Our clinics fit people who have lost the right hand below the elbow. We lend them the arm and repair it in our own workshops. We need a myoelectric below-elbow prosthesis: a socket, a powered wrist and a five-digit hand for grasping, pinching and carrying a bag.

The wearer commands it with two forearm muscles and chooses grips with upper-arm muscles (girth 260 to 360 mm). A grip must hold without current, yet the other hand must be able to open it when power is lost. A workshop must be able to change the hand without opening the forearm.

We stock 7.4 V packs, 27 x 18 x 10 mm electrode cases and 12 V supplies to IEC 60601-1 with 5.5 x 2.1 mm plugs. The arm meets sweat and rain, not immersion. The reference limb is 70 mm across the epicondyles and ends about 130 mm below them.

| Need | Target or limit |
|---|---|
| Output | 120 a year, each to a limb scan |
| Parts and assembly | 7,000 euros |
| Mass, all worn parts | 1.4 kg at most |
| Palm width without thumb | 90 mm at most |
| Hand, from the face where it comes off to the straight fingertip | 200 mm at most |
| From that face to the end of the limb | 170 mm at most |
| Load held while moving | 1 kg |
| Static load: pull along the forearm, leaning on the palm, or hung in four bent fingers | 223 N |
| Force at a fingertip | 6 N at least |
| Full closing, or half a wrist turn, unloaded | 1.6 s at most |
| Wrist travel | unlimited |
| Use per charge | 8 h |

# The design

## What the loads ask for

Three cases size the structure. Leaning on the palm puts 223 N about 68 mm in front of the hand's base plate. Hung in four fingers, each carries 56 N, 36 mm from its knuckle: 2.0 Nm. A straight pull loads the wrist lock and the socket's hold on the limb.

The 1 kg load sits about 36 mm off the wrist's axis, so turning it takes 9.81 x 0.036 = 0.35 Nm.

## Where the finger motors go

Motors in the palm could pull cords. On a pulley of 5 mm radius, the hook load of 2.0 Nm means 400 N in each cord. Cords wear and need tensioning, and the clinic pays for that. I put a motor in each finger instead, so a finger comes off with one screw and its plug once the covers are open.

Holding the grip decides the gear. A drive that runs back must be held by current: five motors at 0.65 A draw 3.25 A and empty a 1,000 mAh pack in about 18 minutes. Brakes would add a part to every drive. A worm with a 4.9 degree lead angle locks if friction stays above tan 4.9° x cos 25° = 0.08. Greased steel on bronze gives about 0.1, so the margin is thin and needs a test under vibration.

## One drive, used six times

The cost aim rules out a special drive for each digit. Four fingers, thumb flexion and thumb swing share one: a bought 10 mm gearmotor of 64:1 and a worm stage of 25:1. At 18,000 rpm the joint turns at 67 degrees a second. It is rated at 0.45 Nm and stalls at 0.98 Nm.

The worm is hardened stainless steel, the wheel phosphor bronze. At stall the worm is pushed along its axis by 0.98 / 0.00753 = 130 N. A grip puts this on a thrust ball bearing; a bronze bush's flange takes the other direction. The motor shaft enters the worm in a loose D bore, so it carries only torque.

A blow on a finger could overload the teeth of a locked worm drive. A tolerance ring between wheel and hub therefore slips at 2.6 Nm, within 15 %. Its lowest value, 2.2 Nm, is above the hook load. This also lets the other hand open a dead hand.

Two steel links, 1.2 mm thick, bend the fingertip as the knuckle closes. A straight finger's tip moves 126 mm per radian at the knuckle, so stall gives 0.98 / 0.126 = 7.8 N. The thumb has another link geometry, which bends its tip less as it closes. Its swing drive gives about 11 N sideways at the tip, which is at most 88 mm from the swing axis.

## Keeping the hand narrow

Each finger is 12 mm wide and 15.8 mm over its link screws. A 20 mm pitch leaves 4.2 mm between neighbours, and the palm is 81.5 mm wide.

Finger housings, knuckle blocks and the chassis are milled from 7075-T6 aluminium. At 600 finger housings a year, milling needs no die, and the seats of motor and bushes can be cut from one end, which keeps them in line. The chassis has a 2.7 mm plate with a rib running into a 24 mm square foot. At the rib's end the moment is 223 x 31 mm = 6.9 Nm, in 2.7 mm about 105 MPa if it spread over the whole plate. A cross head 21.5 mm wide spreads it. The local peak in 2.7 mm is estimated at 360 MPa: below the yield of about 460, but far above the alloy's fatigue strength of about 160, so repeated leaning would crack it. Round the rib's end the plate is therefore 4.2 mm thick, which lowers the peak to 360 x (2.7 / 4.2)² = 149 MPa. The margin is thin, and the swing housing's two screw holes and dowel hole lie 4 mm beyond the rib's end: the peak has to be worked out with them, and the plate needs a test. The thicker part lies under the hand board, and the back cover is arched to leave room for both.

## A wrist on one axis

A 28 mm motor beside the 37 mm bearings would make the wrist at least 65 mm wide. Stacked on one axis, motor, reducer, slip ring and bearings fit a housing and ring 47 mm across. The strain wave gear of 100:1 turns 28 mNm into 1.7 Nm after losses; 0.8 Nm is rated. It can run back, so a 30 mNm brake on the motor holds 3 Nm at the hand.

Two 6805 bearings stand 10 mm apart. Leaning on the palm loads the front one with 223 x 101.5 / 10 = 2.3 kN, close to its static rating of about 2.6 kN. An M42 x 1 thread joins the housing to the ring in the forearm. Tightened to 30 Nm it clamps with about 5.3 kN and would lift at 5,300 x 0.044 / 4 = 58 Nm; the palm load makes 34 Nm.

Most wrist parts made for this arm are turned from aluminium, with cross holes drilled in jigs. The hand's spigot is held by three ball-ended screws and its torque by three keys. A coaxial plug connects as the hand goes in.

## Holding on to the limb

A shoulder harness would hold more, but it hinders the arm and is one more thing to put on. I let the socket hang on the elbow: its wings close from 70 mm over the epicondyles to 54 mm behind them. The pull-off force is estimated at 130 N, against 22 N for arm and payload. A heavy bag can exceed that and drag the arm off, so the harness must be added after all, anchored to the inner socket and tested on it at 223 N; whether it passes the upper arm without shifting the sensors there must be checked too.

Laminating by hand needs a form for each wearer. Nylon powder printing works from the scan, and that serves the cost aim. The inner socket is separate from the shell, so a changed limb needs only one new print, as long as it still fits the shell. Hatch, hand covers and sensor cases are printed too. Rubber tips and the thumb boot are pressed in moulds, since their shapes repeat; flat pads, links and strap are cut by laser.

## Power, signals and leads

The pack lies under a gasketed hatch between wrist and limb, behind a bulkhead that keeps sweat out. The boards are varnished. The hand's six motors would draw 3.9 A when stalled; the slip ring carries 3 A, so the hand's controller limits them. Charging switches the arm off, and isolation from the mains stays in the medical supply.

The digits' motor leads run in a groove under the finger pad and cross beside the knuckle's axis, where their length hardly changes. Motor current marks contact and end stops, so there are no encoders.

A 420 mm strap with four two-contact pods reads the upper arm and sends by radio. Its 500 mAh cell lasts 500 / 40 = 12.5 h. Its charging socket faces the skin, so it cannot be worn on charge.

## Building and repairing it

Nose bush and worm are stacked on the upright motor, and the finger housing is screwed down over them. Each clutch is tried with a torque wrench before it goes in. Digits, thumb unit and base plate then go onto the chassis, and the covers close last.

The wrist is built from its front bearing back and bonded into the shell by its ring. The forearm board is plugged from above through the hatch. To change a hand, the workshop loosens three screws.

## Check against the brief

- **Output, 120 a year to a scan:** the processes suit 120 / 52 = 2.3 arms a week, but the hours for each arm are still to be reckoned; only the sockets and their fitted parts change.
- **7,000 euros:** not costed. One shared drive, bought gearmotors and printed sockets serve it; parts and assembly must be priced before release.
- **Mass:** estimated at 1.1 to 1.2 kg without the harness, which leaves 1.4 - 1.2 = 0.2 kg for it; to be weighed.
- **Palm width:** met, 81.5 mm.
- **Hand length:** met, 179.5 mm.
- **From the hand's joint face to the limb:** met, 150.5 mm.
- **1 kg while moving:** the wrist has 0.8 Nm for 0.35; grip on real objects is to be tested.
- **223 N on the palm:** to be tested; the chassis plate's life under repeated leaning is the weak spot, with an estimated 149 MPa against a fatigue strength of about 160. A crack could let the wearer fall.
- **223 N in four fingers:** to be tested for the hand, where the clutch's margin is 10 % at its lowest setting; missed with the arm hanging down, since the load then also pulls on the socket.
- **223 N pull:** missed. The socket is expected to leave the limb at about 130 N.
- **Fingertip force:** met by calculation at stall, about 7.8 N for one finger and 7.2 N when all five digits share the 3 A limit.
- **Closing and turning:** met at 7.4 V, 1.34 s for the fingers, 1.42 s for the thumb's full swing and 1.25 s for half a wrist turn. At 6.6 V the swing takes 1.42 x 7.4 / 6.6 = 1.59 s; it must be timed on a nearly empty pack, and needs a faster motor if it is late.
- **Wrist travel:** met, through the slip ring.
- **8 h:** to be tested; the pack allows a mean of 125 mA. Two boards' logic at its full 100 mA each and the electrodes' 6 mA would take 206 mA through linear regulators: 1,000 / 206 = 4.9 h. Switching regulators are needed, at 200 x 3.3 / 7.4 + 6 = 95 mA before losses, and the motors' daily use has to be added.
- **Stocked packs, electrodes and supplies:** met for electrodes and supplies, with pockets for the 27 x 18 x 10 mm cases and a 5.5 x 2.1 mm socket. The clinics have yet to say whether their pack fits its 39 x 24 x 29 mm place and holds 1,000 mAh.
- **Holding without current:** to be tested, as above.
- **Opening without power:** about 20 N at a straight fingertip, and with the tightest clutch up to 46 N at the little finger's tip in a fist and 51 N at the closed thumb's; to be tried with wearers.
- **Changing the hand:** met; the forearm stays closed.
- **Command by muscles:** two electrodes and four pods are in place; whether their signals tell the grips apart is to be tried on wearers.
- **Upper-arm girth:** met, once the strap's loose end is cut to length so that it covers no contact. The buckle's outer edge lies 199 mm from the band's middle and the first pod's edge 54 mm on the other side, so they meet only at 199 + 54 = 253 mm; with the buckle 60 mm farther out, arms under 313 mm would be missed. At 360 mm, 240 + 199 - 360 = 79 mm of strap is left to thread.
- **Sweat and rain:** not met yet. The fingers have no seals, and the worm wheels' life is unproven. The links' blackened steel can rust, and the switch and charging socket lie open: finger seals, a rustproof link and covers have to be designed first.

## An arm that can slip off and a palm still to be proved

The model that follows still lacks the seals and covers against rain, and the harness, whose anchors on the inner socket and path past the sensors have to be worked out. No arm goes to a wearer before the harness is built and tested and a chassis has stood up to repeated leaning.

design.py (build123d, millimetres) builds the pieces and their assembly, and ends with product, the parts list, where each made piece names the folder of its shop programs. Its other words: bodies: what moves as one, the first standing still; joins: how the copies of a body hold; joints: a tree, each at 0 in the pose drawn; stops: copies that meet at the end of a range; loops: pins that close a linkage; couples: gears, screws, belts and cables; followers: pushed along until they touch; cables: drawn only; order: each copy with the way it comes from, and how far; show: about six seconds of the product at work; stands: false if it is held, hung or bolted down; mounted: what a wall, door or bench holds; beside: lies by the product; limbs: a latch, tab or flap that bends as part of its piece; yearly: how many are made in a year; spec: the ratings, loads, sizes and flows of such a product; drives: what moves each axis; tools: tool points with their payload. Part 1 of 4:

FILE: design.py
"""Myoelectric below-elbow prosthesis, right arm: socket, powered wrist and a hand with six worm drives."""

import functools
import math
from bisect import bisect
from itertools import accumulate

from build123d import *


# Pose. X runs toward the elbow from the face of the hand's base plate.
AXIS_Z = 80
WRIST_POSE, SOCKET_ROLL = -15, 20
FINGER_POSE, THUMB_POSE, SWING_POSE = (48, 44, 45, 60), 32, 27
FINGER_RANGE, THUMB_RANGE, SWING_RANGE = 90, 60, 95

# Worm drive, the same in all six places. X runs along the finger, Y toward its back, Z across.
MODULE, TEETH, PRESSURE, BACKLASH, END_RELIEF, WORM_PITCH_D = 0.6, 25, 25, 0.03, 0.05, 7
LEAD_ANGLE = math.degrees(math.asin(MODULE / WORM_PITCH_D))
LEAD = math.pi * MODULE / math.cos(math.radians(LEAD_ANGLE))
CENTRES = 11.05
WHEEL_R = TEETH * LEAD / (2 * math.pi)
WHEEL_FACE, WHEEL_TIP, WHEEL_D, WHEEL_ROOM, HUB_D = 4.4, WHEEL_R + MODULE, 17, 8.7, 5
CLUTCH_D, CLUTCH_BORE, CLUTCH_W = 10, 9, 4  # tolerance ring 10 x 4
WHEEL_HUB_W, HUB_FLANGE, KEY_PIN_D, KEY_PIN_R = 4.7, 9.6, 2, 3.9
WORM_D, WORM_ROOT_D, WORM_HALF = WORM_PITCH_D + 2 * MODULE, WORM_PITCH_D - 2.5 * MODULE, 3.2
GROOVE_FLOOR = 0.25
PIVOT_D, JOINT_PIN_D, RIVET_D, PLAY, END_PLAY, LEAD_IN = 3, 2.5, 2, 0.05, 0.1, 0.3
PRESS, GLUE_GAP, RUNNING_FIT, PILOT_FIT, SLIDING_FIT = 0.02, 0.04, 0.03, 0.01, 0.06
BUSH_D, BUSH_L, BUSH_FLANGE_D, BUSH_FLANGE_T = 4.5, 1.9, 5.4, 0.5
THRUST_BEARING, RUNNER_T, NUT_D, NUT_RELIEF = (3, 8, 3.5), 1, 2.5, (1.9, 0.9)  # F3-8M: bore, outside, height
CHAMBER_D, CHAMBER_END, WEB_T = 8.5, -WORM_HALF - END_PLAY - BUSH_FLANGE_T, 2
THRUST_SEAT, THRUST_SEAT_D = CHAMBER_END - WEB_T, THRUST_BEARING[1] + 2 * PLAY
NUT_SEAT, NUT_WASHER, WORM_TAIL = THRUST_SEAT - THRUST_BEARING[2], (2.7, 6, 0.5), -12
WORM_COLLAR, WORM_NOSE, NOSE_BUSH_START, NOSE_BUSH_BORE, D_BORE_DEPTH = 3.8, 6.3, 4, 3.5, 3
MOTOR_D, MOTOR_FACE, MOTOR_END = 10, 9, 39
NOSE_D, NOSE_PITCH, NOSE_FACE, NOSE_TAP = 9, 0.5, 6.5, 6.3  # the gearhead's M9 x 0.5 nose
SHAFT_D, SHAFT_FLAT, SHAFT_END = 2, 0.7, 3.6

# Finger
FINGER_W, BARREL_D, PRONGS_W, BARREL_END, TUBE_START = 12, 10.2, 8.2, -11.2, 8.5
TUBE_PALM, TUBE_BACK, TUBE_ROUND = CENTRES - 6.5, CENTRES + 6, 4
BARREL_PALM = CENTRES - BARREL_D / 2
PRONG_R, HEEL, EAR_R, EAR_GAP, CORNER_R = 2.8, (3.4, 5.5), 2.8, 9, 2
SLOT_W, SLOT_L, SLOT_FLOOR, SLOT_CORNER = WHEEL_HUB_W + END_PLAY, 14.4, 7.8, 1.55
JOINT = (45.5, CENTRES + 1)
GROOVE_Z, GROOVE_W, GROOVE_DEPTH, GROOVE_START, GROOVE_DROP, GROOVE_WELL = 3.2, 1.5, 1.3, 12, 33.5, CENTRES - 2.8
PAD_START, PAD_END, PAD_W, PAD_T = 17, 36, 10, 1
ANCHOR_R, ANCHOR_ANGLE, CRANK_R, CRANK_ANGLE = 5, 45, 4.7, -38
THUMB_ANCHOR_R, THUMB_ANCHOR_ANGLE, THUMB_BEND = 4.5, 105, 7  # the thumb's tip bends less and less as it closes, which keeps its lever short in a pinch
LINK_T, LINK_W, LINK_EYE_R, LINK_Z, JOURNAL_D, CRANK_LOBE_R, RIVET_HEAD = 1.2, 2.4, 2.7, 6.1, 2.8, 2.4, (2.9, 0.4)
ANCHOR_EYE_D, ANCHOR_PLAY, ANCHOR_SCREW, ANCHOR_HEAD = 3.3, 0.07, (1.6, 3), (4, 0.5)  # the play leaves room for the hard anodising
PIN_GROOVE, PIN_SCREW = (2, 2.2), (2, 3)  # in the middle joint's pin
CHEEK_R, LOBE_R, FORK_FLOOR, FORK_GAP, FORK_FLARE = 4.5, 2.6, 4, PRONGS_W + END_PLAY, 0.5
BLOCK_END, BLOCK_PALM, BLOCK_BACK, BLOCK_SCREW, BLOCK_STOP = -19, -6.5, 4, -15.3, (-5.8, -8.8)
CORE_W, CORE_R, CORE_FACE = 8.9, 4.2, 7
BLADE_W, LONG_BLADE, SHORT_BLADE, BLADE_PALM, BLADE_BACK, BLADE_TAPER = 4, 31, 21, -3, 1.4, 1 / 12
# Rubber tips: length, across from and to, palm, back, fullness
FINGER_TIP = [(CORE_FACE, -5.5, 5.5, -4.2, 4.6, 3.2), (13, -6, 6, -6.5, 4.6, 2.8), (22, -6, 6, -7.4, 3.8, 2.6), (31, -5.8, 5.8, -9.6, 1.2, 2.4), (42, -5.4, 5.4, -12.5, -3, 2.2)]
LITTLE_TIP = [(CORE_FACE, -5.5, 5.5, -4.2, 4.6, 3.2), (13, -5.7, 5.7, -6.5, 4.6, 2.4), (21, -5.6, 5.6, -7, 3.9, 2.2), (27, -5.4, 5.4, -8.2, 2.4, 2.1), (35, -5.2, 5.2, -9.6, 0.2, 2.1)]
THUMB_TIP = [(CORE_FACE, -6, 6, -4.2, 4.8, 3.2), (12, -7, 7, -7, 5, 2.8), (18, -7, 7, -6.6, 5.2, 2.6), (23.5, -6.5, 6.5, -4.4, 5.8, 2.4), (30, -5.5, 5.5, -0.5, 6.5, 2.2)]
TIP_DOME = 4.5
RING_BORE, RING_CORD, YELLOW_RINGS = 10, 2, ((14.5, -1, -3), (26.5, -2.8, -12))

# Hand. Y points to its back, Z to the thumb's side.
INDEX_X, INDEX_Z, KNUCKLE_Y, FINGER_PITCH, STAGGER = -88, 21, -5, 20, 3.5
KNUCKLES = [(INDEX_X + k * STAGGER, INDEX_Z - k * FINGER_PITCH) for k in range(4)]
PLATE_PALM, PLATE_BACK = 7.3, 10
SWING_X, SWING_Y, SWING_Z = -50, PLATE_PALM - TUBE_BACK, 15
THUMB_X, THUMB_R, THUMB_OPEN = -43.5, 22.5, 50
ARM_R, ARM_BACK = 3.6, -WHEEL_HUB_W / 2 - END_PLAY - BUSH_FLANGE_T
LUG_START, LUG_END, LUG_SCREWS, LUG_SCREW_Z, LUG_TAP = 18, 12, (22.5, 34), 9, (7, 8.5)
DOWEL_D, DOWEL_L, DOWEL_SEAT, FOOT_DOWEL = 2.5, 6, 3.5, 9
SWIVEL_W, SWIVEL_HEAD, SWIVEL_FRONT, SWIVEL_BROW, SWIVEL_LUG = 8, -8.5, SWING_X + WHEEL_HUB_W / 2, -48.6, 4
SWIVEL_NOSE = -BUSH_FLANGE_T - 2 * END_PLAY
FRONT_PIN_L, PIN_HOLE = 20, 9  # both pins bottom in their holes; the front one stands proud for a puller
BOOT_WALL, BOOT_REAR, BOOT_R = 1.6, 0.7, 14
SWIVEL_REAR = -BOOT_REAR - BOOT_WALL
BOOT = [(BOOT_REAR, -10, 10, -8, 17, (2.4, 2), 0), (8, -13, 13, -13, 24.5, (2.5, 2), 0), (18, -BOOT_R, BOOT_R, -BOOT_R, 31.5, (2.6, 2), 0), (34, -BOOT_R, BOOT_R, -BOOT_R, 41.8, (2.8, 2), 0), (44, -13.5, 13.5, -BOOT_R, 46, (3.2, 2), 0), (52, -12, 12, -BOOT_R, 48, (4.2, 2), 0), (68, -10, 10, -BOOT_R, 50.5, (7, 2), 0)]
BOOT_HEM = [(-30, -30), (-30, -7, 2), (-42, -7, 3), (-42.5, 19.5, 6), (-55, 21, 8), (-66, 32, 4), (-56, 60)]
BOOT_CUFF, BOOT_FOLDS = -36, ((-3, 14.7), (2, 15), (7, 14.85))
BOOT_RIBS, BOOT_RIB_Y, BOOT_RIB_SLANT, BOOT_RIB_W, BEAD_H = (-40.5, -44.5, -48.5), 42, 62, 1.8, 0.6
BAR_FRONT, BAR_PALM, BAR_BACK, BAR_POCKET, BAR_ULNAR, BAR_RADIAL = -12.2, -2.5, 3, -18.5, -44, 26.5
FOOT_T, FOOT_HALF, FOOT_BORE = 6, 12, 9
BASE_SCREW_R, BASE_SCREW_ANGLES = 9, (25, -65, -155)
LEAD_WAY, GROMMET_D, PLATE_WAY_X, PLATE_WAY_Z = -15.3, 4.2, (-43, -37.5, -32), -30.3  # a two-pole plug passes the holes
RIB_END, RIB_Z, RIB_ROOT_R = -37, (-9.4, -5.4), 2.1
RIB_HEAD_T, RIB_HEAD_Z, RIB_HEAD_R = 4.5, (-20, 1.5), 2  # a cross head spreads the rib's load over the plate
CHASSIS_WINDOW, WINDOW_R = (-15.5, -6.5, -5, 5), 2.8  # the wrist's lead passes here
RIB_PAD, RIB_PAD_BACK = (-58, -29, -26, 17), 11.5  # the plate is thicker round the rib's end, for its life under repeated leaning
BASE_TAP = (7.7, 8.6)
HAND_BOARD, HAND_BOARD_AT, HAND_BOARD_HOLES = (34, 42), (-35.5, 13, -5), ((-13.5, 17.5), (13.5, -17.5), (13.5, 17.5))
BOARD_T, BOARD_HOLE_D, BOARD_CORNER = 1, 2.2, 2
COVER_WALL, KNUCKLE_WALL, COVER_SEAM, COVER_SEAT, BOSS_D = 1.6, 4.5, -2, 14, 7
COVER_SCREWS = ((-63, 11, BAR_PALM), (-54.6, -30.5, BAR_PALM), (-12, -13, PLATE_PALM))
# Palm: length from the base plate, little finger's side, thumb's side, palm, back, fullness, widest line
PALM = [(0.2, -21.4, 21.4, -21.4, 21.4, (2, 2), 0), (10, -26, 24, -21, 22.5, (2.2, 2.2), 0), (22, -35, 27.5, -20.5, 22.7, (2.6, 2.6), 0), (33, -43, 29.5, -18.5, 22.2, (3, 3.5), 0), (42, -45.5, 30.5, -15.3, 21.7, (3.2, 6), 0), (60, -48.5, 31.5, -15, 19.5, (3.6, 7), 0), (76, -50, 31.5, -15, 16, (4, 7), 0), (96, -49.5, 31, -14.5, 14.5, (4, 6), 0)]
PALM_FRONT = [(-8, -14), (-7.5, -7, 2), (2, -1, 4), (2, 13, 8), (-8, 24)]
PALM_FACE, PALM_PAD_T, WINDOW_W = -15.5, 1.5, 16.4
HEEL_RIDGE = [(33, -42, 28.5, -17.5, 21.2, (3, 3.5), 0), (37, -47, 30.8, -19, 22.8, (3.1, 4.6), 0), (41, -44, 29.5, -14.8, 20.8, (3.2, 5.7), 0)]

# Wrist, along its own Z; angles run from the back of the arm upward.
BASE_D, BASE_T, SPIGOT_D, SPIGOT_END = 43, 4, 30, 16
BALL_D, BALL_Z, BALL_R, BALL_ANGLES = 2.5, 11, 15.5, (107, 227, 347)
KEY_W, KEY_L, KEY_T, KEY_FLOOR, KEY_SCREW_Z, KEY_ANGLES = 10, 17, 3, 19, 11, (47, 167, 287)
PLUG_D, PLUG_PIN_D, SLIP_BORE = 8, 4, 8
PLUG_SEAT_D, KEY_CHAMFER = PLUG_D + GLUE_GAP, 1
COLLAR_D, COLLAR_END, CUP_END, JOURNAL_START, SPINDLE_END, SPINDLE_BORE, SOCKET_SEAT_END = 44, 19, 16.2, 20, 36.9, 14, 26
FLANGE_D, FLANGE_START, FLANGE_END, FLANGE_PILOT, FLANGE_SCREW_R, FLANGE_SCREW_ANGLES = 28, 37, 42, 35, 9.8, (30, 150, 270)
STEM_D, STEM_SHOULDER, STEM_END, STEM_FLATS, WIRE_R, WIRE_SLOT = SLIP_BORE - PILOT_FIT, 53, 55.5, 6, 5.7, 3
HOUSING_START, HOUSING_END, HOUSING_FRONT_D, HOUSING_D, HOUSING_BORE, HOUSING_GROOVES = 19.5, 83, 47, 46, 41, (24, 26.5, 29, 31.5)
WRIST_BEARING = (25, 28.8, 37, 7)  # 6805: bore, inner ring, outside, width
BEARING_Z = (JOURNAL_START, FLANGE_START - WRIST_BEARING[3])
BAND_START, BAND_END, BAND_T, BAND_SEAM, BAND_GAP = 35, 67, 1, 140, 0.4
SWITCH_Z, SWITCH_ANGLE, SWITCH_D, SWITCH_PITCH, SWITCH_BODY, SWITCH_WINDOW = 53, 85, 6, 0.75, (11, 8), (11.8, 8.8)
CARRIER_START, CARRIER_WEB, CARRIER_END, CARRIER_BORE, CARRIER_SCREW_Z, CARRIER_SCREW_ANGLES = 46, 69, 72.5, 30, 60, (25, 145, 265)
DUCT_W, DUCT_FLOOR, DUCT_WINDOW, DUCT_RAMP = 8, 16, 61, 70
KEYWAY_ANGLE, KEYWAY_PIN_Z, KEYWAY_FLARE = SWITCH_ANGLE - 90, 61, 1  # a dowel in the housing clocks the carrier before its spline meshes
SLIP_START, SLIP_END, SLIP_SCREW_Z, SLIP_SCREW_ANGLE = 43, 52.5, 49.5, 205
SPLINE_START, SPLINE_D, SPLINE_SCREW_R, SPLINE_SCREW_ANGLES, WRIST_RATIO = 64, 20.5, 12.75, (40, 130, 220, 310), 100  # size 8 strain wave gear
WRIST_MOTOR_D, WRIST_MOTOR_END, MOTOR_PILOT_D, MOTOR_EAR, MOTOR_SCREW_R, MOTOR_SCREW_ANGLES, MOTOR_TAP = 28, 88.5, 20, (4.2, 1.5), 16.8, (175, 355), (5.5, 7)  # the wave generator passes the pilot bore
ROTOR_SHAFT_D, ROTOR_FLAT, BRAKE_D, BRAKE_END = 4, 1.5, 18, 100
RING_START, RING_END, RING_D, RING_TAIL_D, RING_BORE_D, RING_MOUTH = 74, 106, 47, 43, 34, (38.4, 76.5)
RING_THREAD, RING_PITCH, RING_RELIEF, THREAD_START, RING_LOCK = 42, 1, (40.6, 1.5), 73, (0, 78.6)  # M42 x 1, and a screw that locks it
RING_GROOVES = (90, 92.5)

# Socket: length, medial, lateral, underside, top, fullness, widest line
SHELL_START, SHELL_WALL, LINER_WALL = 88, 2, 2.5
SHELL = [(SHELL_START, -25.5, 25.5, -29, 24.5, 2.1, -2), (105, -27, 27, -31.5, 24.5, 2.1, -2), (150, -32.5, 32.5, -36.5, 30.5, 2.1, -2), (200, -38, 38, -39.5, 36, 2.1, -2), (240, -41.5, 41.5, -41.5, 38, 2.1, -2), (290, -43, 43, -41.5, 38, 2.1, -2)]
SHELL_TRIM = [(211, 60), (211, 4, 25), (276, -20, 12), (283, -60)]
LINER = [(152, -15, 15, -18, 13, 2.1, -2), (170, -21, 21, -24, 19, 2.1, -2), (197, -27, 27, -30.5, 25, 2.1, -2), (213, -35.2, 35.2, -36.4, 33, 2.1, -2), (224, -37, 37, -37.8, 44, 2.1, -2), (242, -38.5, 38.5, -38.7, 62, (2.3, 2.1), -2), (280, -39.6, 39.6, -38.2, 82, (3, 2.1), -2), (296, -39.3, 39.3, -37, 85, (3.2, 2.1), -2), (314, -33, 33, -35.6, 88, (3.2, 2.1), -2), (336, -35, 35, -34, 90, (3.2, 2.1), -2)]
WING_PADS, KEEL = {224: 0.6, 242: 1.3, 280: 1.8, 296: 2.2, 314: 3.5, 336: 1}, 1.3  # what the wings' walls gain on the inside at these lengths, and the most that the underside gains
LINER_TILT, LINER_TRIM = 19, [(200, 41), (240, 44, 60), (284, 53, 45), (305, 49, 20), (331, 36, 6), (274, -2, 25), (264, -60)]  # follows the wearer's elbow
BRIM_R = 1
STUD_X, STUDS, STUD_WALL, STRAP_L, STRAP_W, STRAP_T, STRAP_SEAT = 202, ((96, 35.7), (152, 37.2)), 2.8, 46, 15, 1.6, 2.4
FAR_STUDS, STUD_HOLE = ((298, 37.2, 192), (355, 37, 199)), (6, 5.5)  # the inserts' holes are blind toward the limb
ALL_STUDS = [*((*stud, STUD_X) for stud in STUDS), *FAR_STUDS]
JACK_X, JACK_ANGLE, JACK_R, SHELL_SCREW_ANGLE, SHELL_SCREW_R, JACK_PLATE, JACK_PLATE_ANGLE = 99, 127, 24.5, 156, 25, (28, 15), 140
HATCH, HATCH_X, HATCH_Z, HATCH_SCREWS = (45, 36), 130, -2, ((101, 23.5), (158, 29.3))
LEDGE_Y, LEDGE_W, LEDGE_T, GASKET_T, GASKET_GAP = 17, 2.4, 2.5, 1.5, 1
BULKHEAD, LINER_NOSE_D, LINER_NOSE_END, LINER_NOSE_Z, BULKHEAD_WAYS = (150.5, 154.5), 28, 157.5, -2.5, ((-12, 19.5), (-4, 21.5))
BATTERY, BATTERY_BACK = (39, 24, 29), 19
ARM_BOARD, ARM_BOARD_AT, ARM_BOARD_HOLES = (36, 30), (128.5, -19, -2), ((-14.5, 11.5), (6, -1))
ARM_BOARD_RESTS = ((-15.8, -12.5), (15.8, -12.5), (15.8, 12.5))  # they take the push on the plugs
ELECTRODE, ELECTRODE_X, ELECTRODE_Y, ELECTRODE_TILT = (27, 18, 10), 182, 18.8, 12  # standard myoelectrode case
POCKET_WALL, POCKET_PLAY, POCKET_CHAMFER, POCKET_WAY = 1.8, 0.25, 1.4, (-8, 5.2)  # the electrode's lead leaves through its pocket's floor, where its plug passes

BAND_AT, ARM_STRAP, CONTACT_H = (110, 190), (420, 45, 2), 1.65
POD_D, POD_H, POD_X, POD_LEAD_D = 18, 7, (-45, 45, 75, 105), 1.4
CONTACT_PITCH, TERMINAL_D, TERMINAL_T, TERMINAL_BARREL, TERMINAL_ANGLE = 10, 5.5, 0.4, (3.2, 6, 1.4), 42
BOX, BOX_WALL, BOX_CORNER, BOX_FLOOR, LID_T, BOX_SCREW_X = (45, 50, 18), 1.6, 3, 2, 2, 17
LID_SCREWS, BOX_PORT_X, BOX_PORT_Z = ((-18.5, -21), (18.5, 21)), (-12, -4, 4, 12), 12.2
LID_CROWN, LAMP_Y, CLAMP_W, CLAMP_NOTCH, CLAMP_Y = (34, 16, 2), -8.5, 30.4, 28, (22, 29)
SENSOR_BOARD, SENSOR_BOARD_Z, SENSOR_BOARD_HOLES, BAND_CELL = (38, 34), 10, ((-15.5, -13), (15.5, -13)), (24, 36, 6)
SENSOR_HOLE_D, REFERENCE_PAD = 2.4, (BOX_SCREW_X, 8.8)
CELL_PLUG, CHARGE_PLUG, SLIDER_AT, SLIDER_NOTCH = -8, (11.1, -3.2), (16.8, 1), 7.4  # the band's switch
CHARGE_AT, CHARGE_D, CHARGE_FLANGE, CHARGE_WAY, BOX_SCREW_Y = (-17.2, 6.3), 6, (7, 1.5), 8.5, -4  # the charging socket faces the skin, so that the band cannot be worn on charge
BUCKLE, BUCKLE_SLOT, BUCKLE_SLOTS, BUCKLE_SCREWS = (30, 54, 3), (6, 47), (-0.5, 8.5), ((-10, -14), (-10, 14))
BUCKLE_X = 184  # near enough to the last pod for an upper arm of 260 mm; the strap ends 4 mm before it


def section(x, y0, y1, z0, z1, n, mid):
    """The outline across X at x: y0 to y1 wide at height mid, z0 to z1 high. n: 2 an ellipse, 6 nearly square; (above, below)."""
    y, half, edges = (y0 + y1) / 2, (y1 - y0) / 2, []
    for high, power in zip((z1 - mid, z0 - mid), n):
        turns = [k * math.pi / 400 for k in range(401)]
        rise = [abs(math.sin(t)) ** (2 / power) if 0 < k < 400 else 0 for k, t in enumerate(turns)]
        fine = [Vector(x, y + half * math.copysign(abs(math.cos(t)) ** (2 / power), math.cos(t)), mid + high * r) for t, r in zip(turns, rise)]
        run = [0, *accumulate((b - a).length for a, b in zip(fine, fine[1:]))]
        spots = [(bisect(run, s := run[-1] * k / 12) - 1, s) for k in range(1, 12)]
        points = [fine[0], *(fine[i] + (fine[i + 1] - fine[i]) * ((s - run[i]) / (run[i + 1] - run[i])) for i, s in spots), fine[-1]]
        ways = [Vector(0, 0, way * high).normalized() * (run[-1] / 12) for way in (1, -1)]
        edges.append(Edge.make_spline(points, ways, parameters=list(range(13)), scale=False))
    return Wire(edges)


def domed(row, depth):
    """Rows that close an end over depth."""
    x, y0, y1, z0, z1, n, mid = row
    y = (y0 + y1) / 2
    return [(x + depth * (1 - math.sqrt(1 - f * f)), y + (y0 - y) * f, y + (y1 - y) * f, mid + (z0 - mid) * f, mid + (z1 - mid) * f, n, mid) for f in (0.2, 0.3, 0.4, 0.5, 0.6, 0.7, 0.8, 0.87, 0.93, 0.97, 0.99, 1)]


def even(rows, count=22):
    """Rows at even steps, on curves that pass through the given ones and never overshoot them."""
    flat = [(*r[:5], *(r[5] if isinstance(r[5], tuple) else (r[5], r[5])), r[6]) for r in rows]
    steps = [math.hypot(b[0] - a[0], max(abs(v - u) for u, v in zip(a[1:5], b[1:5]))) for a, b in zip(flat, flat[1:])]
    rates = [[(v - u) / h for u, v in zip(a, b)] for a, b, h in zip(flat, flat[1:], steps)]
    slopes = [rates[0], *([2 * p * q / (p + q) if p * q > 0 else 0 for p, q in zip(a, b)] for a, b in zip(rates, rates[1:])), rates[-1]]
    out = []
    for i in range(count):
        s, k = i * sum(steps) / (count - 1), 0
        while k < len(steps) - 1 and s > steps[k]:
            s, k = s - steps[k], k + 1
        t, h = s / steps[k], steps[k]
        r = [(1 + 2 * t) * (1 - t) ** 2 * a + t * (1 - t) ** 2 * h * p + t * t * (3 - 2 * t) * b + t * t * (t - 1) * h * q for a, b, p, q in zip(flat[k], flat[k + 1], slopes[k], slopes[k + 1])]
        out.append((*r[:5], (r[5], r[6]), r[7]))
    return out


def body(rows, wall=0, start=0, end=0, at=Plane.XY):
    """A smooth solid along X through rows. start, end: the depth of a dome there. With wall: the room inside, which runs past an open end."""
    rows = [(*r[:6], r[6] if len(r) > 6 else (r[3] + r[4]) / 2) for r in rows]
    if wall:
        near = [(rows[max(k - 1, 0)], rows[min(k + 1, len(rows) - 1)]) for k in range(len(rows))]
        rows = [(r[0], *(r[i] + wall * math.hypot(1, (b[i] - a[i]) / (b[0] - a[0])) * (1 if i % 2 else -1) for i in range(1, 5)), *r[5:]) for r, (a, b) in zip(rows, near)]
    for way, dome in ((1, start), (-1, end)):
        first, *rest = rows[::way]
        first = (first[0] + way * (wall if dome else -bool(wall)), *first[1:])
        rows = ((domed(first, way * (dome - wall)) if dome else [first]) + rest)[::way]
    return Solid.make_loft([at * section(*r) for r in even(rows)])


def polar(radius, angle):
    return radius * math.cos(math.radians(angle)), radius * math.sin(math.radians(angle))


def outline(plane, corners):
    """A sketch through corners (x, y), or (x, y, radius) where they are rounded."""
    with BuildSketch(plane) as sketch:
        with BuildLine():
            Polyline([c[:2] for c in corners], close=True)
        make_face()
        for x, y, radius in (c for c in corners if len(c) > 2):
            fillet(sketch.vertices().sort_by_distance((x, y, 0))[0], radius)
    return sketch.sketch


def wrapped(plane, circles):
    """A sketch drawn anticlockwise round circles (x, y, radius): 0 is a corner, a negative radius a hollow."""
    normals = [math.degrees(math.atan2(b[1] - a[1], b[0] - a[0]) - math.acos((a[2] - b[2]) / math.dist(a[:2], b[:2]))) for a, b in zip(circles, [*circles[1:], circles[0]])]
    on = lambda c, angle: Vector(c[:2]) + Vector(polar(c[2], angle))
    with BuildSketch(plane) as sketch:
        with BuildLine():
            for k, circle in enumerate(circles):
                before, after = normals[k - 1], normals[k]
                if circle[2]:
                    turn = (after - before) % 360 - 360 * (circle[2] < 0)
                    ThreePointArc(on(circle, before), on(circle, before + turn / 2), on(circle, after))
                Line(on(circle, after), on(circles[(k + 1) % len(circles)], after))
        make_face()
    return sketch.sketch


def oblong(plane, x0, x1, y0, y1, radius=0):
    return outline(plane, [(x, y, radius)[: 3 if radius else 2] for x, y in ((x0, y0), (x1, y0), (x1, y1), (x0, y1))])


def push(sketch, way, mode=Mode.ADD):
    """Extrudes a sketch by a vector."""
    extrude(sketch, amount=Vector(way).length, dir=Vector(way).normalized(), mode=mode)


def turn(profile, mode=Mode.ADD):
    """Revolves (diameter, z) about Z."""
    revolve(outline(Plane.XZ, [(d / 2, *rest) for d, *rest in profile]), Axis.Z, mode=mode)


def post(place, d, z0, z1, mode=Mode.ADD):
    """A cylinder along the Z of a place."""
    with Locations(place * Pos(0, 0, (z0 + z1) / 2)):
        Cylinder(d / 2, abs(z1 - z0), mode=mode)


def hole(place, *steps, lead_in=0, point=0):
    """A hole down from a place in steps (diameter, depth), with a 45 degree mouth and the point of a drill of that diameter."""
    tops = [0, *(depth for _, depth in steps)]
    wall = [p for (d, depth), top in zip(steps, tops) for p in ((d / 2, -top), (d / 2, -depth))]
    mouth = steps[0][0] / 2 + lead_in
    wall[:1] = [(mouth, 1), (mouth, 0), (wall[0][0], -lead_in)] if lead_in else [(mouth, 1)]
    floor = [(0, -tops[-1] - (point / 2) / math.tan(math.radians(59)))]
    face = outline(Plane.XZ, [(0, 1), *wall, *floor]).face()
    add(place * Solid.revolve(face, 360, Axis.Z), mode=Mode.SUBTRACT)


def tapped(place, d, depth, drilled):
    """A blind thread, and the core hole that runs on below it."""
    hole(place, (d, depth), (d - THREAD_PITCH[d], drilled), point=d - THREAD_PITCH[d])


def facing(origin, way):
    return Location(Plane(origin, z_dir=way))


def radial(angle, radius, z):
    """A place on the wrist that faces outward; its X runs along the wrist."""
    return Rot(0, 0, angle) * Location(Plane((radius, 0, z), (0, 0, 1), (1, 0, 0)))


def axial(angle, radius, z, way=1):
    return facing((*polar(radius, angle), z), (0, 0, way))


def on_socket(angle, radius, x):
    return Location(Plane.YZ) * radial(angle, radius, x)


def plan(y):
    """The plane of the palm at height y, with X and Z as its axes."""
    return Plane.XZ.offset(-y)


def knuckle_line(along, z):
    """X of the slanted row of knuckles at z, moved toward the fingertips by along."""
    return INDEX_X - along + (INDEX_Z - z) * STAGGER / FINGER_PITCH


THREAD_PITCH = {1.6: 0.35, 2: 0.4, 2.5: 0.45, 3: 0.5, 4: 0.7}
CLEARANCE = {2: 2.4, 2.5: 2.9, 3: 3.4, 4: 4.5, 5: 5.5}
ANCHOR, THUMB_ANCHOR, CRANK = polar(ANCHOR_R, ANCHOR_ANGLE), polar(THUMB_ANCHOR_R, THUMB_ANCHOR_ANGLE), polar(CRANK_R, CRANK_ANGLE)
LINK_L, THUMB_LINK_L = ((Vector(JOINT) + Vector(polar(CRANK_R, CRANK_ANGLE - bend)) - Vector(anchor)).length for anchor, bend in ((ANCHOR, 0), (THUMB_ANCHOR, THUMB_BEND)))
SIDE = Plane.XY.offset(-FINGER_W / 2)
ON_WORM = Location(Plane((0, CENTRES, 0), (0, -1, 0), (1, 0, 0)))
TURNED_IN = lambda x, y, z: Location(Plane((x, y, z), (-1, 0, 0), (0, 0, -1)))
BOTH_SIDES = (Rot(0, 0, 0), Rot(180, 0, 0))
UP = (0, 1, 0)


def linkage(flexion, anchor, length):
    """The bend of the middle joint and the slope of the links for a knuckle angle."""
    joint = Vector(JOINT).rotate(Axis.Z, -flexion)
    back = Vector(anchor) - joint
    crank = math.degrees(math.atan2(back.Y, back.X) + math.acos((back.length**2 + CRANK_R**2 - length**2) / (2 * back.length * CRANK_R)))
    link = joint + Vector(polar(CRANK_R, crank)) - Vector(anchor)
    return (CRANK_ANGLE - crank - flexion + 180) % 360 - 180, math.degrees(math.atan2(link.Y, link.X))


# ---------------------------------------------------------------- finger drive
def drive_bores(mouth):
    """Seats for gearmotor, nose bush, worm and tail bush, and behind their web the thrust bearing's."""
    hole(ON_WORM * Pos(0, 0, mouth), (MOTOR_D, mouth - MOTOR_FACE))
    hole(ON_WORM * Pos(0, 0, MOTOR_FACE), (NOSE_D, MOTOR_FACE - NOSE_TAP), (CHAMBER_D, MOTOR_FACE - CHAMBER_END), lead_in=NOSE_PITCH / 2)
    hole(ON_WORM * Pos(0, 0, CHAMBER_END), (BUSH_D, WEB_T + 1), lead_in=LEAD_IN / 2)
    hole(facing((BARREL_END, CENTRES, 0), (-1, 0, 0)), (THRUST_SEAT_D, THRUST_SEAT - BARREL_END), lead_in=LEAD_IN)


def wheel_window():
    """The gap for the wheel, and the window through which it meshes."""
    push(oblong(plan(SLOT_FLOOR), -SLOT_L / 2, SLOT_L / 2, -SLOT_W / 2, SLOT_W / 2, SLOT_CORNER), (0, -15, 0), Mode.SUBTRACT)
    push(oblong(plan(BARREL_PALM), BARREL_END - CORNER_R, TUBE_START, -SLOT_W / 2, SLOT_W / 2, SLOT_CORNER), (0, -15, 0), Mode.SUBTRACT)


def barrel_section():
    """The worm's round barrel on the narrower stock of the prongs."""
    with BuildSketch(Plane.YZ.offset(BARREL_END)) as sketch:
        with Locations((CENTRES, 0)):
            Circle(BARREL_D / 2)
            Rectangle(2 * CENTRES, PRONGS_W, align=(Align.MAX, Align.CENTER))
        fillet(sketch.vertices().filter_by(lambda v: 0 < v.X < CENTRES), CORNER_R + 0.1)
    return sketch.sketch


def make_finger_housing():
    """Open, the barrel's underside stops on the fork's shoulder; closed, the prongs' heels stop on the fork's floor."""
    half, neck = FINGER_W / 2, TUBE_PALM - CORNER_R
    with BuildPart() as part:
        push(barrel_section(), (TUBE_START - BARREL_END, 0, 0))
        push(outline(Plane.YZ.offset(TUBE_START), [(0, -half), (TUBE_BACK, -half, TUBE_ROUND), (TUBE_BACK, half, TUBE_ROUND), (0, half)]), (JOINT[0], 0, 0))
        side = [(BARREL_END - 1, BARREL_PALM, 0), (-PRONG_R - CORNER_R, BARREL_PALM - CORNER_R, -CORNER_R), (0, 0, PRONG_R), (KEY_PIN_D / 2 + END_PLAY, -PRONG_R - CORNER_R, -CORNER_R), *((x, -FORK_FLOOR, 0) for x in HEEL),
                (TUBE_START, neck, -CORNER_R), (MOTOR_END, TUBE_PALM, 0), (MOTOR_END + CORNER_R, CENTRES - 2.1, -CORNER_R), (*JOINT, EAR_R), (MOTOR_END, TUBE_BACK + 0.5, 0), (BARREL_END - 1, TUBE_BACK + 0.5, 0)]
        push(wrapped(Plane.XY.offset(-FINGER_W), side), (0, 0, 2 * FINGER_W), Mode.INTERSECT)
        drive_bores(JOINT[0] + EAR_R)
        wheel_window()
        push(oblong(plan(0), MOTOR_END, 50, -EAR_GAP / 2, EAR_GAP / 2), (0, 20, 0), Mode.SUBTRACT)  # between the ears
        for start, floor in ((GROOVE_START, TUBE_PALM + GROOVE_DEPTH), (GROOVE_DROP, GROOVE_WELL)):  # way for the motor's lead
            with BuildSketch(plan(floor)):
                with Locations(((start + MOTOR_END + 1) / 2, GROOVE_Z)):
                    SlotOverall(MOTOR_END + 1 - start, GROOVE_W)
            extrude(amount=floor, mode=Mode.SUBTRACT)
        for face in BOTH_SIDES:
            hole(face * Pos(0, 0, PRONGS_W / 2), (PIVOT_D + PLAY, PRONGS_W / 2), lead_in=LEAD_IN)
        hole(Pos(*JOINT, half), (JOINT_PIN_D, FINGER_W + 1), lead_in=LEAD_IN / 3)
    return part.part


NOSE_JOURNAL = NOSE_BUSH_BORE - RUNNING_FIT
WORM_TAIL_END = [(0, WORM_TAIL), (NUT_D - 0.4, WORM_TAIL), (NUT_D, WORM_TAIL + 0.2), (NUT_D, NUT_SEAT), (PIVOT_D, NUT_SEAT), (PIVOT_D, -WORM_HALF), (WORM_D, -WORM_HALF)]
WORM_NOSE_END = [(WORM_D, WORM_HALF), (HUB_D, WORM_HALF), (HUB_D, WORM_COLLAR), (NOSE_JOURNAL, WORM_COLLAR), (NOSE_JOURNAL, WORM_NOSE - 0.2), (NOSE_JOURNAL - 0.4, WORM_NOSE), (0, WORM_NOSE)]
D_PILOT, D_PILOT_PLACE, D_MOUTH = (SHAFT_D / 2 + SHAFT_FLAT + PLAY, D_BORE_DEPTH + 1), Pos((SHAFT_FLAT - SHAFT_D / 2) / 2, 0, WORM_NOSE), SHAFT_D + 2 * LEAD_IN


def d_section(z, d, flat, play=0):
    """A shaft with one flat; with play, the bore for it."""
    with BuildSketch(Plane.XY.offset(z)) as sketch:
        Circle(d / 2 + play)
        with Locations((flat + play + d / 2, 0)):
            Rectangle(d, d, mode=Mode.SUBTRACT)
    return sketch.sketch


def make_worm():
    """It runs in a bush at each end, and its loose D bore takes only torque. A grip pulls its nut against the thrust bearing."""
    root, over = WORM_ROOT_D / 2, WORM_D / 2 + 0.15
    mouth = GROOVE_FLOOR / 2 + (over - root) * math.tan(math.radians(PRESSURE))
    groove = outline(Plane.XZ, [(root, -GROOVE_FLOOR / 2), (over, -mouth), (over, mouth), (root, GROOVE_FLOOR / 2)])
    one_turn = Solid.sweep(groove.face(), Wire([Edge.make_helix(LEAD, LEAD, root)]), is_frenet=True)
    with BuildPart() as part:
        turn(WORM_TAIL_END + WORM_NOSE_END)
        ring_groove(NUT_D, NUT_SEAT - NUT_RELIEF[1], NUT_RELIEF[1], (NUT_D - NUT_RELIEF[0]) / 2)
        for k in range(-3, 3):
            add(Pos(0, 0, k * LEAD) * one_turn, mode=Mode.SUBTRACT)
        hole(D_PILOT_PLACE, D_PILOT, point=D_PILOT[0])
        turn([(0, WORM_NOSE), (D_MOUTH, WORM_NOSE), (0, WORM_NOSE - D_MOUTH / 2)], Mode.SUBTRACT)
        push(d_section(WORM_NOSE, SHAFT_D, SHAFT_FLAT, PLAY), (0, 0, -D_BORE_DEPTH), Mode.SUBTRACT)
    return part.part


def throat(z):
    """How far the worm's pitch cylinder falls back at z from its middle, and the slope of its flank there."""
    reach = math.hypot(WORM_PITCH_D / 2, z)
    return reach - WORM_PITCH_D / 2, math.atan(math.tan(math.radians(PRESSURE)) * WORM_PITCH_D / 2 / reach)


def wheel_teeth(z):
    """The wheel's outline at z from its middle."""
    rise, pressure = throat(z)
    root, tip = CENTRES - math.sqrt((WORM_D / 2 + MODULE / 4) ** 2 - z**2), WHEEL_TIP + rise
    base, foot = WHEEL_R * math.cos(pressure), root + MODULE / 4
    thick = LEAD / 2 + 2 * rise * math.tan(math.radians(PRESSURE)) - BACKLASH - END_RELIEF * (abs(z) == WHEEL_FACE / 2)
    involute = lambda r: math.tan(a := math.acos(min(base / r, 1))) - a
    half = lambda r: math.degrees(thick / 2 / WHEEL_R + involute(WHEEL_R) - involute(r))
    twist = math.degrees(math.atan(2 * z / WORM_PITCH_D)) / TEETH
    with BuildSketch(Plane.XY.offset(z)) as teeth:
        with BuildLine():
            for k in range(TEETH):
                at = lambda r, side, step=0: polar(r, (k + step) * 360 / TEETH + twist + side * half(r))
                for side in (-1, 1):
                    ThreePointArc(at(foot, side), at((foot + tip) / 2, side), at(tip, side))
                Line(at(tip, -1), at(tip, 1))
                ThreePointArc(at(foot, 1), at(root, 0, 0.5), at(foot, -1, 1))
        make_face()
    return teeth.sketch


# Hard drawn phosphor bronze, yield 400 MPa. One tooth alone, loaded at its tip, bears 105 MPa at the drive's stall, 215 with the rated hook load and 320 when the tightest clutch slips.
# Its flank bears 350 MPa at the rated torque and 510 at stall; the mesh is greased and run in.
def make_worm_wheel():
    """A full ring with a throat, so that the worm bears along a line. It works at whatever angle its clutch has left it."""
    with BuildPart() as part:
        loft([wheel_teeth(k * WHEEL_FACE / 4) for k in range(-2, 3)])
        Cylinder(WHEEL_D / 2, WHEEL_HUB_W, mode=Mode.INTERSECT)
        for side in BOTH_SIDES:
            hole(side * Pos(0, 0, WHEEL_FACE / 2), (CLUTCH_D, WHEEL_FACE), lead_in=LEAD_IN / 2)
    return part.part


HUB_END, HUB_BORE = WHEEL_HUB_W / 2, PIVOT_D - PRESS
HUB_OUTSIDE = [(CLUTCH_BORE - 2 * LEAD_IN, HUB_END), (CLUTCH_BORE, HUB_END - LEAD_IN), (CLUTCH_BORE, -CLUTCH_W / 2), (HUB_FLANGE, -CLUTCH_W / 2), (HUB_FLANGE, -HUB_END)]


# The clutch: a tolerance ring between this hub and the wheel slips at 2.6 N m, within 15 %; each is tried with a torque wrench before it is fitted.
def make_wheel_hub():
    """The key pin lies in its slot and takes the torque to the fork."""
    with BuildPart() as part:
        turn([(0, HUB_END), *HUB_OUTSIDE, (0, -HUB_END)])
        for side in BOTH_SIDES:
            hole(side * Pos(0, 0, HUB_END), (HUB_BORE, WHEEL_FACE), lead_in=LEAD_IN)
        with BuildSketch():
            SlotCenterPoint((-CLUTCH_D / 2, 0), (-KEY_PIN_R, 0), KEY_PIN_D)
        extrude(amount=HUB_END, both=True, mode=Mode.SUBTRACT)
    return part.part


BUSH_FIT, BUSH_BORE, NOSE_BUSH_D = BUSH_D + PRESS, PIVOT_D + PLAY, CHAMBER_D - RUNNING_FIT
BUSH_OUTSIDE = [(BUSH_D - 2 * LEAD_IN, -BUSH_L), (BUSH_FIT, LEAD_IN - BUSH_L), (BUSH_FIT, 0), (BUSH_FLANGE_D, 0), (BUSH_FLANGE_D, BUSH_FLANGE_T)]
NOSE_BUSH_OUTSIDE = [(NOSE_BUSH_D - 1.4, NOSE_BUSH_START), (NOSE_BUSH_D, NOSE_BUSH_START + 0.7), (NOSE_BUSH_D, NOSE_FACE)]


def make_flanged_bush():
    with BuildPart() as part:
        turn([(BUSH_BORE, -BUSH_L), *BUSH_OUTSIDE, (BUSH_BORE + 2 * LEAD_IN, BUSH_FLANGE_T), (BUSH_BORE, BUSH_FLANGE_T - LEAD_IN)])
    return part.part


def make_nose_bush():
    with BuildPart() as part:
        turn([(NOSE_BUSH_BORE, NOSE_BUSH_START + LEAD_IN), (NOSE_BUSH_BORE + 2 * LEAD_IN, NOSE_BUSH_START), *NOSE_BUSH_OUTSIDE, (NOSE_BUSH_BORE, NOSE_FACE)])
    return part.part


ANCHOR_D, ANCHOR_TOP = ANCHOR_EYE_D - ANCHOR_PLAY, LINK_Z + LINK_T + END_PLAY


def fork(place, end, anchor, back):
    """Two cheeks round the pivot, each with a lobe and a tapped boss for its link, and a slot for the wheel; back: the rest of the outline."""
    half, mouth, through = FORK_GAP / 2, fork_mouth(anchor), Plane(place * Location(plan(-15)))
    push(wrapped(Plane(place * Location(SIDE)), [(end, BLOCK_PALM, 0), (-FORK_FLOOR, BLOCK_PALM + 3, 3), (0, 0, CHEEK_R), (*anchor, LOBE_R), *back]), Plane(place).z_dir * FINGER_W)
    post(place * Pos(*anchor), ANCHOR_D, -ANCHOR_TOP, ANCHOR_TOP)
    wall = [(-FORK_FLOOR, half), (mouth - FORK_FLARE, half), (mouth + FORK_FLARE, half + 2 * FORK_FLARE)]
    push(outline(through, [*wall, *((x, -z) for x, z in wall[::-1])]), Plane(place).y_dir * 30, Mode.SUBTRACT)
    push(oblong(through, -WHEEL_ROOM, 0, -SLOT_W / 2, SLOT_W / 2), Plane(place).y_dir * 30, Mode.SUBTRACT)
    hole(place * Pos(0, 0, FINGER_W / 2), (PIVOT_D + PILOT_FIT, FINGER_W + 1), lead_in=LEAD_IN)
    hole(place * Pos(-KEY_PIN_R, 0, FINGER_W / 2), (KEY_PIN_D, FINGER_W + 1))
    hole(place * Pos(*anchor, ANCHOR_TOP), (ANCHOR_SCREW[0], 2 * ANCHOR_TOP + 1))


def fork_mouth(anchor):
    return max(CHEEK_R, anchor[0] + LOBE_R)


def make_knuckle_block():
    hollow = lambda x: (x, BLOCK_BACK + CORNER_R, -CORNER_R)
    with BuildPart() as part:
        fork(Pos(), BLOCK_END, ANCHOR, [hollow(BLOCK_STOP[0] + CORNER_R + 0.2), *((x, BARREL_PALM, 0) for x in BLOCK_STOP), hollow(BLOCK_STOP[1] - CORNER_R - 0.2), (BLOCK_END, BLOCK_BACK, 0)])
        hole(facing((BLOCK_SCREW, BLOCK_BACK, 0), UP), (3, BLOCK_BACK - BLOCK_PALM + 1))
    return part.part


def flat_link(length):
    with BuildPart() as part:
        with BuildSketch() as sketch:
            with Locations((0, 0), (length, 0)):
                Circle(LINK_EYE_R)
            Rectangle(length, LINK_W, align=(Align.MIN, Align.CENTER))
            fillet(sketch.vertices().filter_by(lambda v: abs(abs(v.Y) - LINK_W / 2) < 0.01), 3)
        extrude(amount=LINK_T)
        Hole(ANCHOR_EYE_D / 2)
        with Locations((length, 0)):
            Hole(RIVET_D / 2)
    return part.part


def make_link():
    return flat_link(LINK_L)


def make_thumb_link():
    return flat_link(THUMB_LINK_L)


JOINT_PIN_FIT = JOINT_PIN_D - PLAY
JOINT_PIN_END = [(JOINT_PIN_FIT, FINGER_W / 2 - LEAD_IN / 2), (JOINT_PIN_FIT - LEAD_IN, FINGER_W / 2), (0, FINGER_W / 2)]
RIVET_SEAT = LINK_Z + LINK_T
CROSS_PIN_END = [(JOURNAL_D, LINK_Z), (RIVET_D, LINK_Z), (RIVET_D, RIVET_SEAT), (RIVET_HEAD[0], RIVET_SEAT), (RIVET_D, RIVET_SEAT + RIVET_HEAD[1]), (0, RIVET_SEAT + RIVET_HEAD[1])]

def both_ends(end):
    return [(d, -z) for d, z in end[::-1]] + end


def make_joint_pin():
    """It runs free in the ears; a set screw in the tip's core stands in its groove."""
    with BuildPart() as part:
        turn(both_ends(JOINT_PIN_END))
        ring_groove(JOINT_PIN_FIT, -PIN_GROOVE[1] / 2, PIN_GROOVE[1], (JOINT_PIN_FIT - PIN_GROOVE[0]) / 2)
    return part.part


def make_cross_pin():
    """The links lie on its shoulders, and its ends are riveted over them."""
    with BuildPart() as part:
        turn(both_ends(CROSS_PIN_END))
    return part.part


def tongue(end, play=0):
    """The blade that carries a rubber tip; with play, the pocket for it."""
    palm, back, end = BLADE_PALM - play, BLADE_BACK + play, end + LEAD_IN * bool(play)
    with BuildPart() as part:
        side = [(CORE_FACE, palm), (end, palm), (end, back - (end - CORE_FACE) * BLADE_TAPER), (CORE_FACE, back)]
        push(outline(Plane.XY.offset(-BLADE_W / 2 - play), side), (0, 0, BLADE_W + 2 * play))
    return part.part


def tip_core(end):
    with BuildPart() as part:
        push(wrapped(Plane.XY.offset(-CORE_W / 2), [(0, 0, CORE_R), (*CRANK, CRANK_LOBE_R), (CORE_FACE, -CORE_R + 0.2, 0), (CORE_FACE, CORE_R, 0)]), (0, 0, CORE_W))
        add(tongue(end))
        hole(Pos(0, 0, CORE_W / 2), (JOINT_PIN_D, CORE_W + 1), lead_in=LEAD_IN)
        hole(facing((0, CORE_R, 0), UP), (PIN_SCREW[0], CORE_R))
        hole(Pos(*CRANK, CORE_W / 2), (JOURNAL_D + PLAY, CORE_W + 1), lead_in=LEAD_IN)
    return part.part


def make_long_core():
    return tip_core(LONG_BLADE)


def make_short_core():
    return tip_core(SHORT_BLADE)


TIP_PLANE = Plane((0, 0, 0), (1, 0, 0), UP)
RING_PLACES = [Pos(x, y) * Rot(0, 0, tilt) * Rot(0, 90, 0) for x, y, tilt in YELLOW_RINGS]


def tip_skin(rows, rings=()):
    with BuildPart() as part:
        add(body(rows, end=TIP_DOME, at=TIP_PLANE))
        for place in rings:
            with Locations(place):
                Torus((RING_BORE + RING_CORD) / 2, RING_CORD / 2, mode=Mode.SUBTRACT)
    return part.part


def rubber_tip(rows, blade, rings=()):
    with BuildPart() as part:
        add(tip_skin(rows, rings))
        add(tongue(blade, PLAY), mode=Mode.SUBTRACT)
    return part.part


def make_fingertip():
    return rubber_tip(FINGER_TIP, LONG_BLADE)


def make_little_fingertip():
    return rubber_tip(LITTLE_TIP, SHORT_BLADE, RING_PLACES)


def make_thumb_tip():
    return rubber_tip(THUMB_TIP, SHORT_BLADE)


def make_finger_pad():
    with BuildPart() as part:
        push(oblong(Plane.XY, PAD_START, PAD_END, -PAD_W / 2, PAD_W / 2, 2), (0, 0, PAD_T))
    return part.part


# ---------------------------------------------------------------- thumb base
LUG_DOWEL = sum(LUG_SCREWS) / 2


def make_swing_housing():
    """The swivel's side stops on the pad under the barrel's tail, and its lug on the slanted pad under the motor."""
    half, web = FINGER_W / 2, SWIVEL_W / 2
    opposed = [tuple(Vector(web, -y).rotate(Axis.Z, SWING_RANGE))[:2] for y in (web + 0.3, half + 0.4)]
    underside = [(BARREL_END, web), (-7.5, web), (-4.5, BARREL_PALM, CORNER_R), (2, BARREL_PALM, CORNER_R), *opposed, (MOTOR_END, opposed[1][1])]
    with BuildPart() as part:
        push(outline(SIDE, [*underside, (MOTOR_END, TUBE_BACK), (BARREL_END, TUBE_BACK)]), (0, 0, FINGER_W))
        push(oblong(Plane.XY.offset(half), LUG_START, MOTOR_END, opposed[1][1], TUBE_BACK), (0, 0, LUG_END - half))
        push(wrapped(SIDE, [(0, 0, ARM_R), (TUBE_START + 1, SLOT_FLOOR, 0), (BARREL_END, SLOT_FLOOR, 0), (BARREL_END, web, 0)]), (0, 0, ARM_BACK + half))
        drive_bores(MOTOR_END)
        wheel_window()
        hole(Pos(0, 0, ARM_BACK), (BUSH_D, half), lead_in=LEAD_IN / 2)
        for x in LUG_SCREWS:
            tapped(facing((x, TUBE_BACK, LUG_SCREW_Z), UP), 2.5, *LUG_TAP)
        dowel_hole(facing((LUG_DOWEL, TUBE_BACK, LUG_SCREW_Z), UP), -PRESS)
    return part.part


def dowel_hole(place, fit):
    hole(place, (DOWEL_D + fit, DOWEL_SEAT), lead_in=LEAD_IN, point=DOWEL_D + fit)


FORK_TURN = FINGER_RANGE - THUMB_RANGE
THUMB_BASE = TURNED_IN(THUMB_X, THUMB_R, 0) * Rot(0, 0, THUMB_OPEN)
THUMB_FORK = THUMB_BASE * Rot(0, 0, FORK_TURN)
SWING_KEY, SWING_KEY_DEPTH = facing((SWIVEL_FRONT, KEY_PIN_R, 0), (-1, 0, 0)), FINGER_W - WHEEL_HUB_W + END_PLAY
in_fork = lambda *point: tuple(Vector(point).rotate(Axis.Z, -FORK_TURN))[:2]


def make_thumb_swivel():
    """X is the swing axis, Y points out along the thumb. The fork's floor is tilted so that it stops the closed thumb; its shoulder stops the open one."""
    half, shoulder = SWIVEL_W / 2, [in_fork(x, BARREL_PALM) for x in (BLOCK_STOP[0], BARREL_END)]
    with BuildPart() as part:
        side = [(SWIVEL_FRONT, -half - 1), (SWIVEL_REAR, -half - 1), (SWIVEL_REAR, 12), (-15, 23.5, 3), (-21, 23.5, 2), (-24, 11.5, 3), (-30.7, 11.5, 3), (-31.6, 16.5), (SWIVEL_BROW, 15.5), (SWIVEL_BROW, 12), (SWIVEL_FRONT, WHEEL_ROOM + 0.5, 3)]
        push(outline(Plane.XY.offset(-half), side), (0, 0, SWIVEL_W))
        push(outline(Plane.YZ.offset(-60), [(-half, half), (-half, -half, half), (40, -half), (40, half)]), (60, 0, 0), Mode.INTERSECT)
        fork(THUMB_FORK, SWIVEL_HEAD, in_fork(*THUMB_ANCHOR), [*((*p, 0) for p in shoulder), (SWIVEL_HEAD, shoulder[1][1], 0)])
        push(oblong(Plane.XY, SWIVEL_FRONT, SWIVEL_FRONT + SWIVEL_LUG, -half, half), (0, 0, FINGER_W / 2))  # stops the swing at opposition
        post(Location(Plane.YZ), HUB_D, SWIVEL_REAR, SWIVEL_NOSE)
        push(outline(Plane.XY.offset(-half), [(-21, 5.5, 2), (-5, 5.5, 2), (-18, 20, 2)]), (0, 0, SWIVEL_W), Mode.SUBTRACT)
        for x, out in ((SWIVEL_FRONT, -1), (SWIVEL_NOSE, 1)):
            hole(facing((x, 0, 0), (out, 0, 0)), (PIVOT_D - PRESS, PIN_HOLE), lead_in=LEAD_IN, point=PIVOT_D - PRESS)
        hole(SWING_KEY, (KEY_PIN_D, SWING_KEY_DEPTH), point=KEY_PIN_D)
    return part.part


BOOT_PLANE = Plane((0, 0, 0), (-1, 0, 0), UP)


def boot_skin():
    with BuildPart() as part:
        with BuildSketch():  # ribs across the cuff
            with Locations([(x, BOOT_RIB_Y) for x in BOOT_RIBS]):
                SlotOverall(24, BOOT_RIB_W, rotation=BOOT_RIB_SLANT)
        extrude(amount=20, both=True)
        add(body(BOOT, -BEAD_H, at=BOOT_PLANE), mode=Mode.INTERSECT)
        add(body(BOOT, at=BOOT_PLANE))
        for y, z in BOOT_FOLDS:
            post(facing((0, y, z), (1, 0, 0)), 3, -60, 0, Mode.SUBTRACT)
    return part.part


def boot_room():
    """What is taken from the boot: its hollow, the hole for the swivel's nose, and all beyond its hem."""
    with BuildPart() as part:
        add(body(BOOT, BOOT_WALL, at=BOOT_PLANE))
        split(bisect_by=Plane.YZ.offset(SWIVEL_REAR), keep=Keep.BOTTOM)
        post(Location(Plane.YZ), HUB_D + 0.6, SWIVEL_REAR - 1, -BOOT_REAR)
        push(outline(Plane.XY.offset(-25), [*BOOT_HEM, (-80, 60), (-80, -30)]), (0, 0, 50))
    return part.part


def make_thumb_boot():
    with BuildPart() as part:
        add(boot_skin())
        add(boot_room(), mode=Mode.SUBTRACT)
    return part.part


# ---------------------------------------------------------------- palm
HAND_BOARD_PLACE = Location(Plane(HAND_BOARD_AT, (-1, 0, 0), UP))
HAND_BOARD_SCREWS = [(HAND_BOARD_AT[0] - x, HAND_BOARD_AT[2] + y) for x, y in HAND_BOARD_HOLES]
SWING_SCREWS = [(SWING_X + LUG_SCREW_Z, SWING_Z - x) for x in LUG_SCREWS]
BLOCK_SCREWS = [(x - BLOCK_SCREW, z) for x, z in KNUCKLES]
LEAD_WAYS = [(knuckle_line(LEAD_WAY, z - FINGER_PITCH / 2), z - FINGER_PITCH / 2) for _, z in KNUCKLES[:3]]
PLATE_WAYS = [(x, PLATE_WAY_Z) for x in PLATE_WAY_X]
BASE_SCREWS = [polar(BASE_SCREW_R, a) for a in BASE_SCREW_ANGLES]
BASE_DOWELS, SWING_DOWEL = [(side * FOOT_DOWEL, side * FOOT_DOWEL) for side in (-1, 1)], (SWING_X + LUG_SCREW_Z, SWING_Z - LUG_DOWEL)
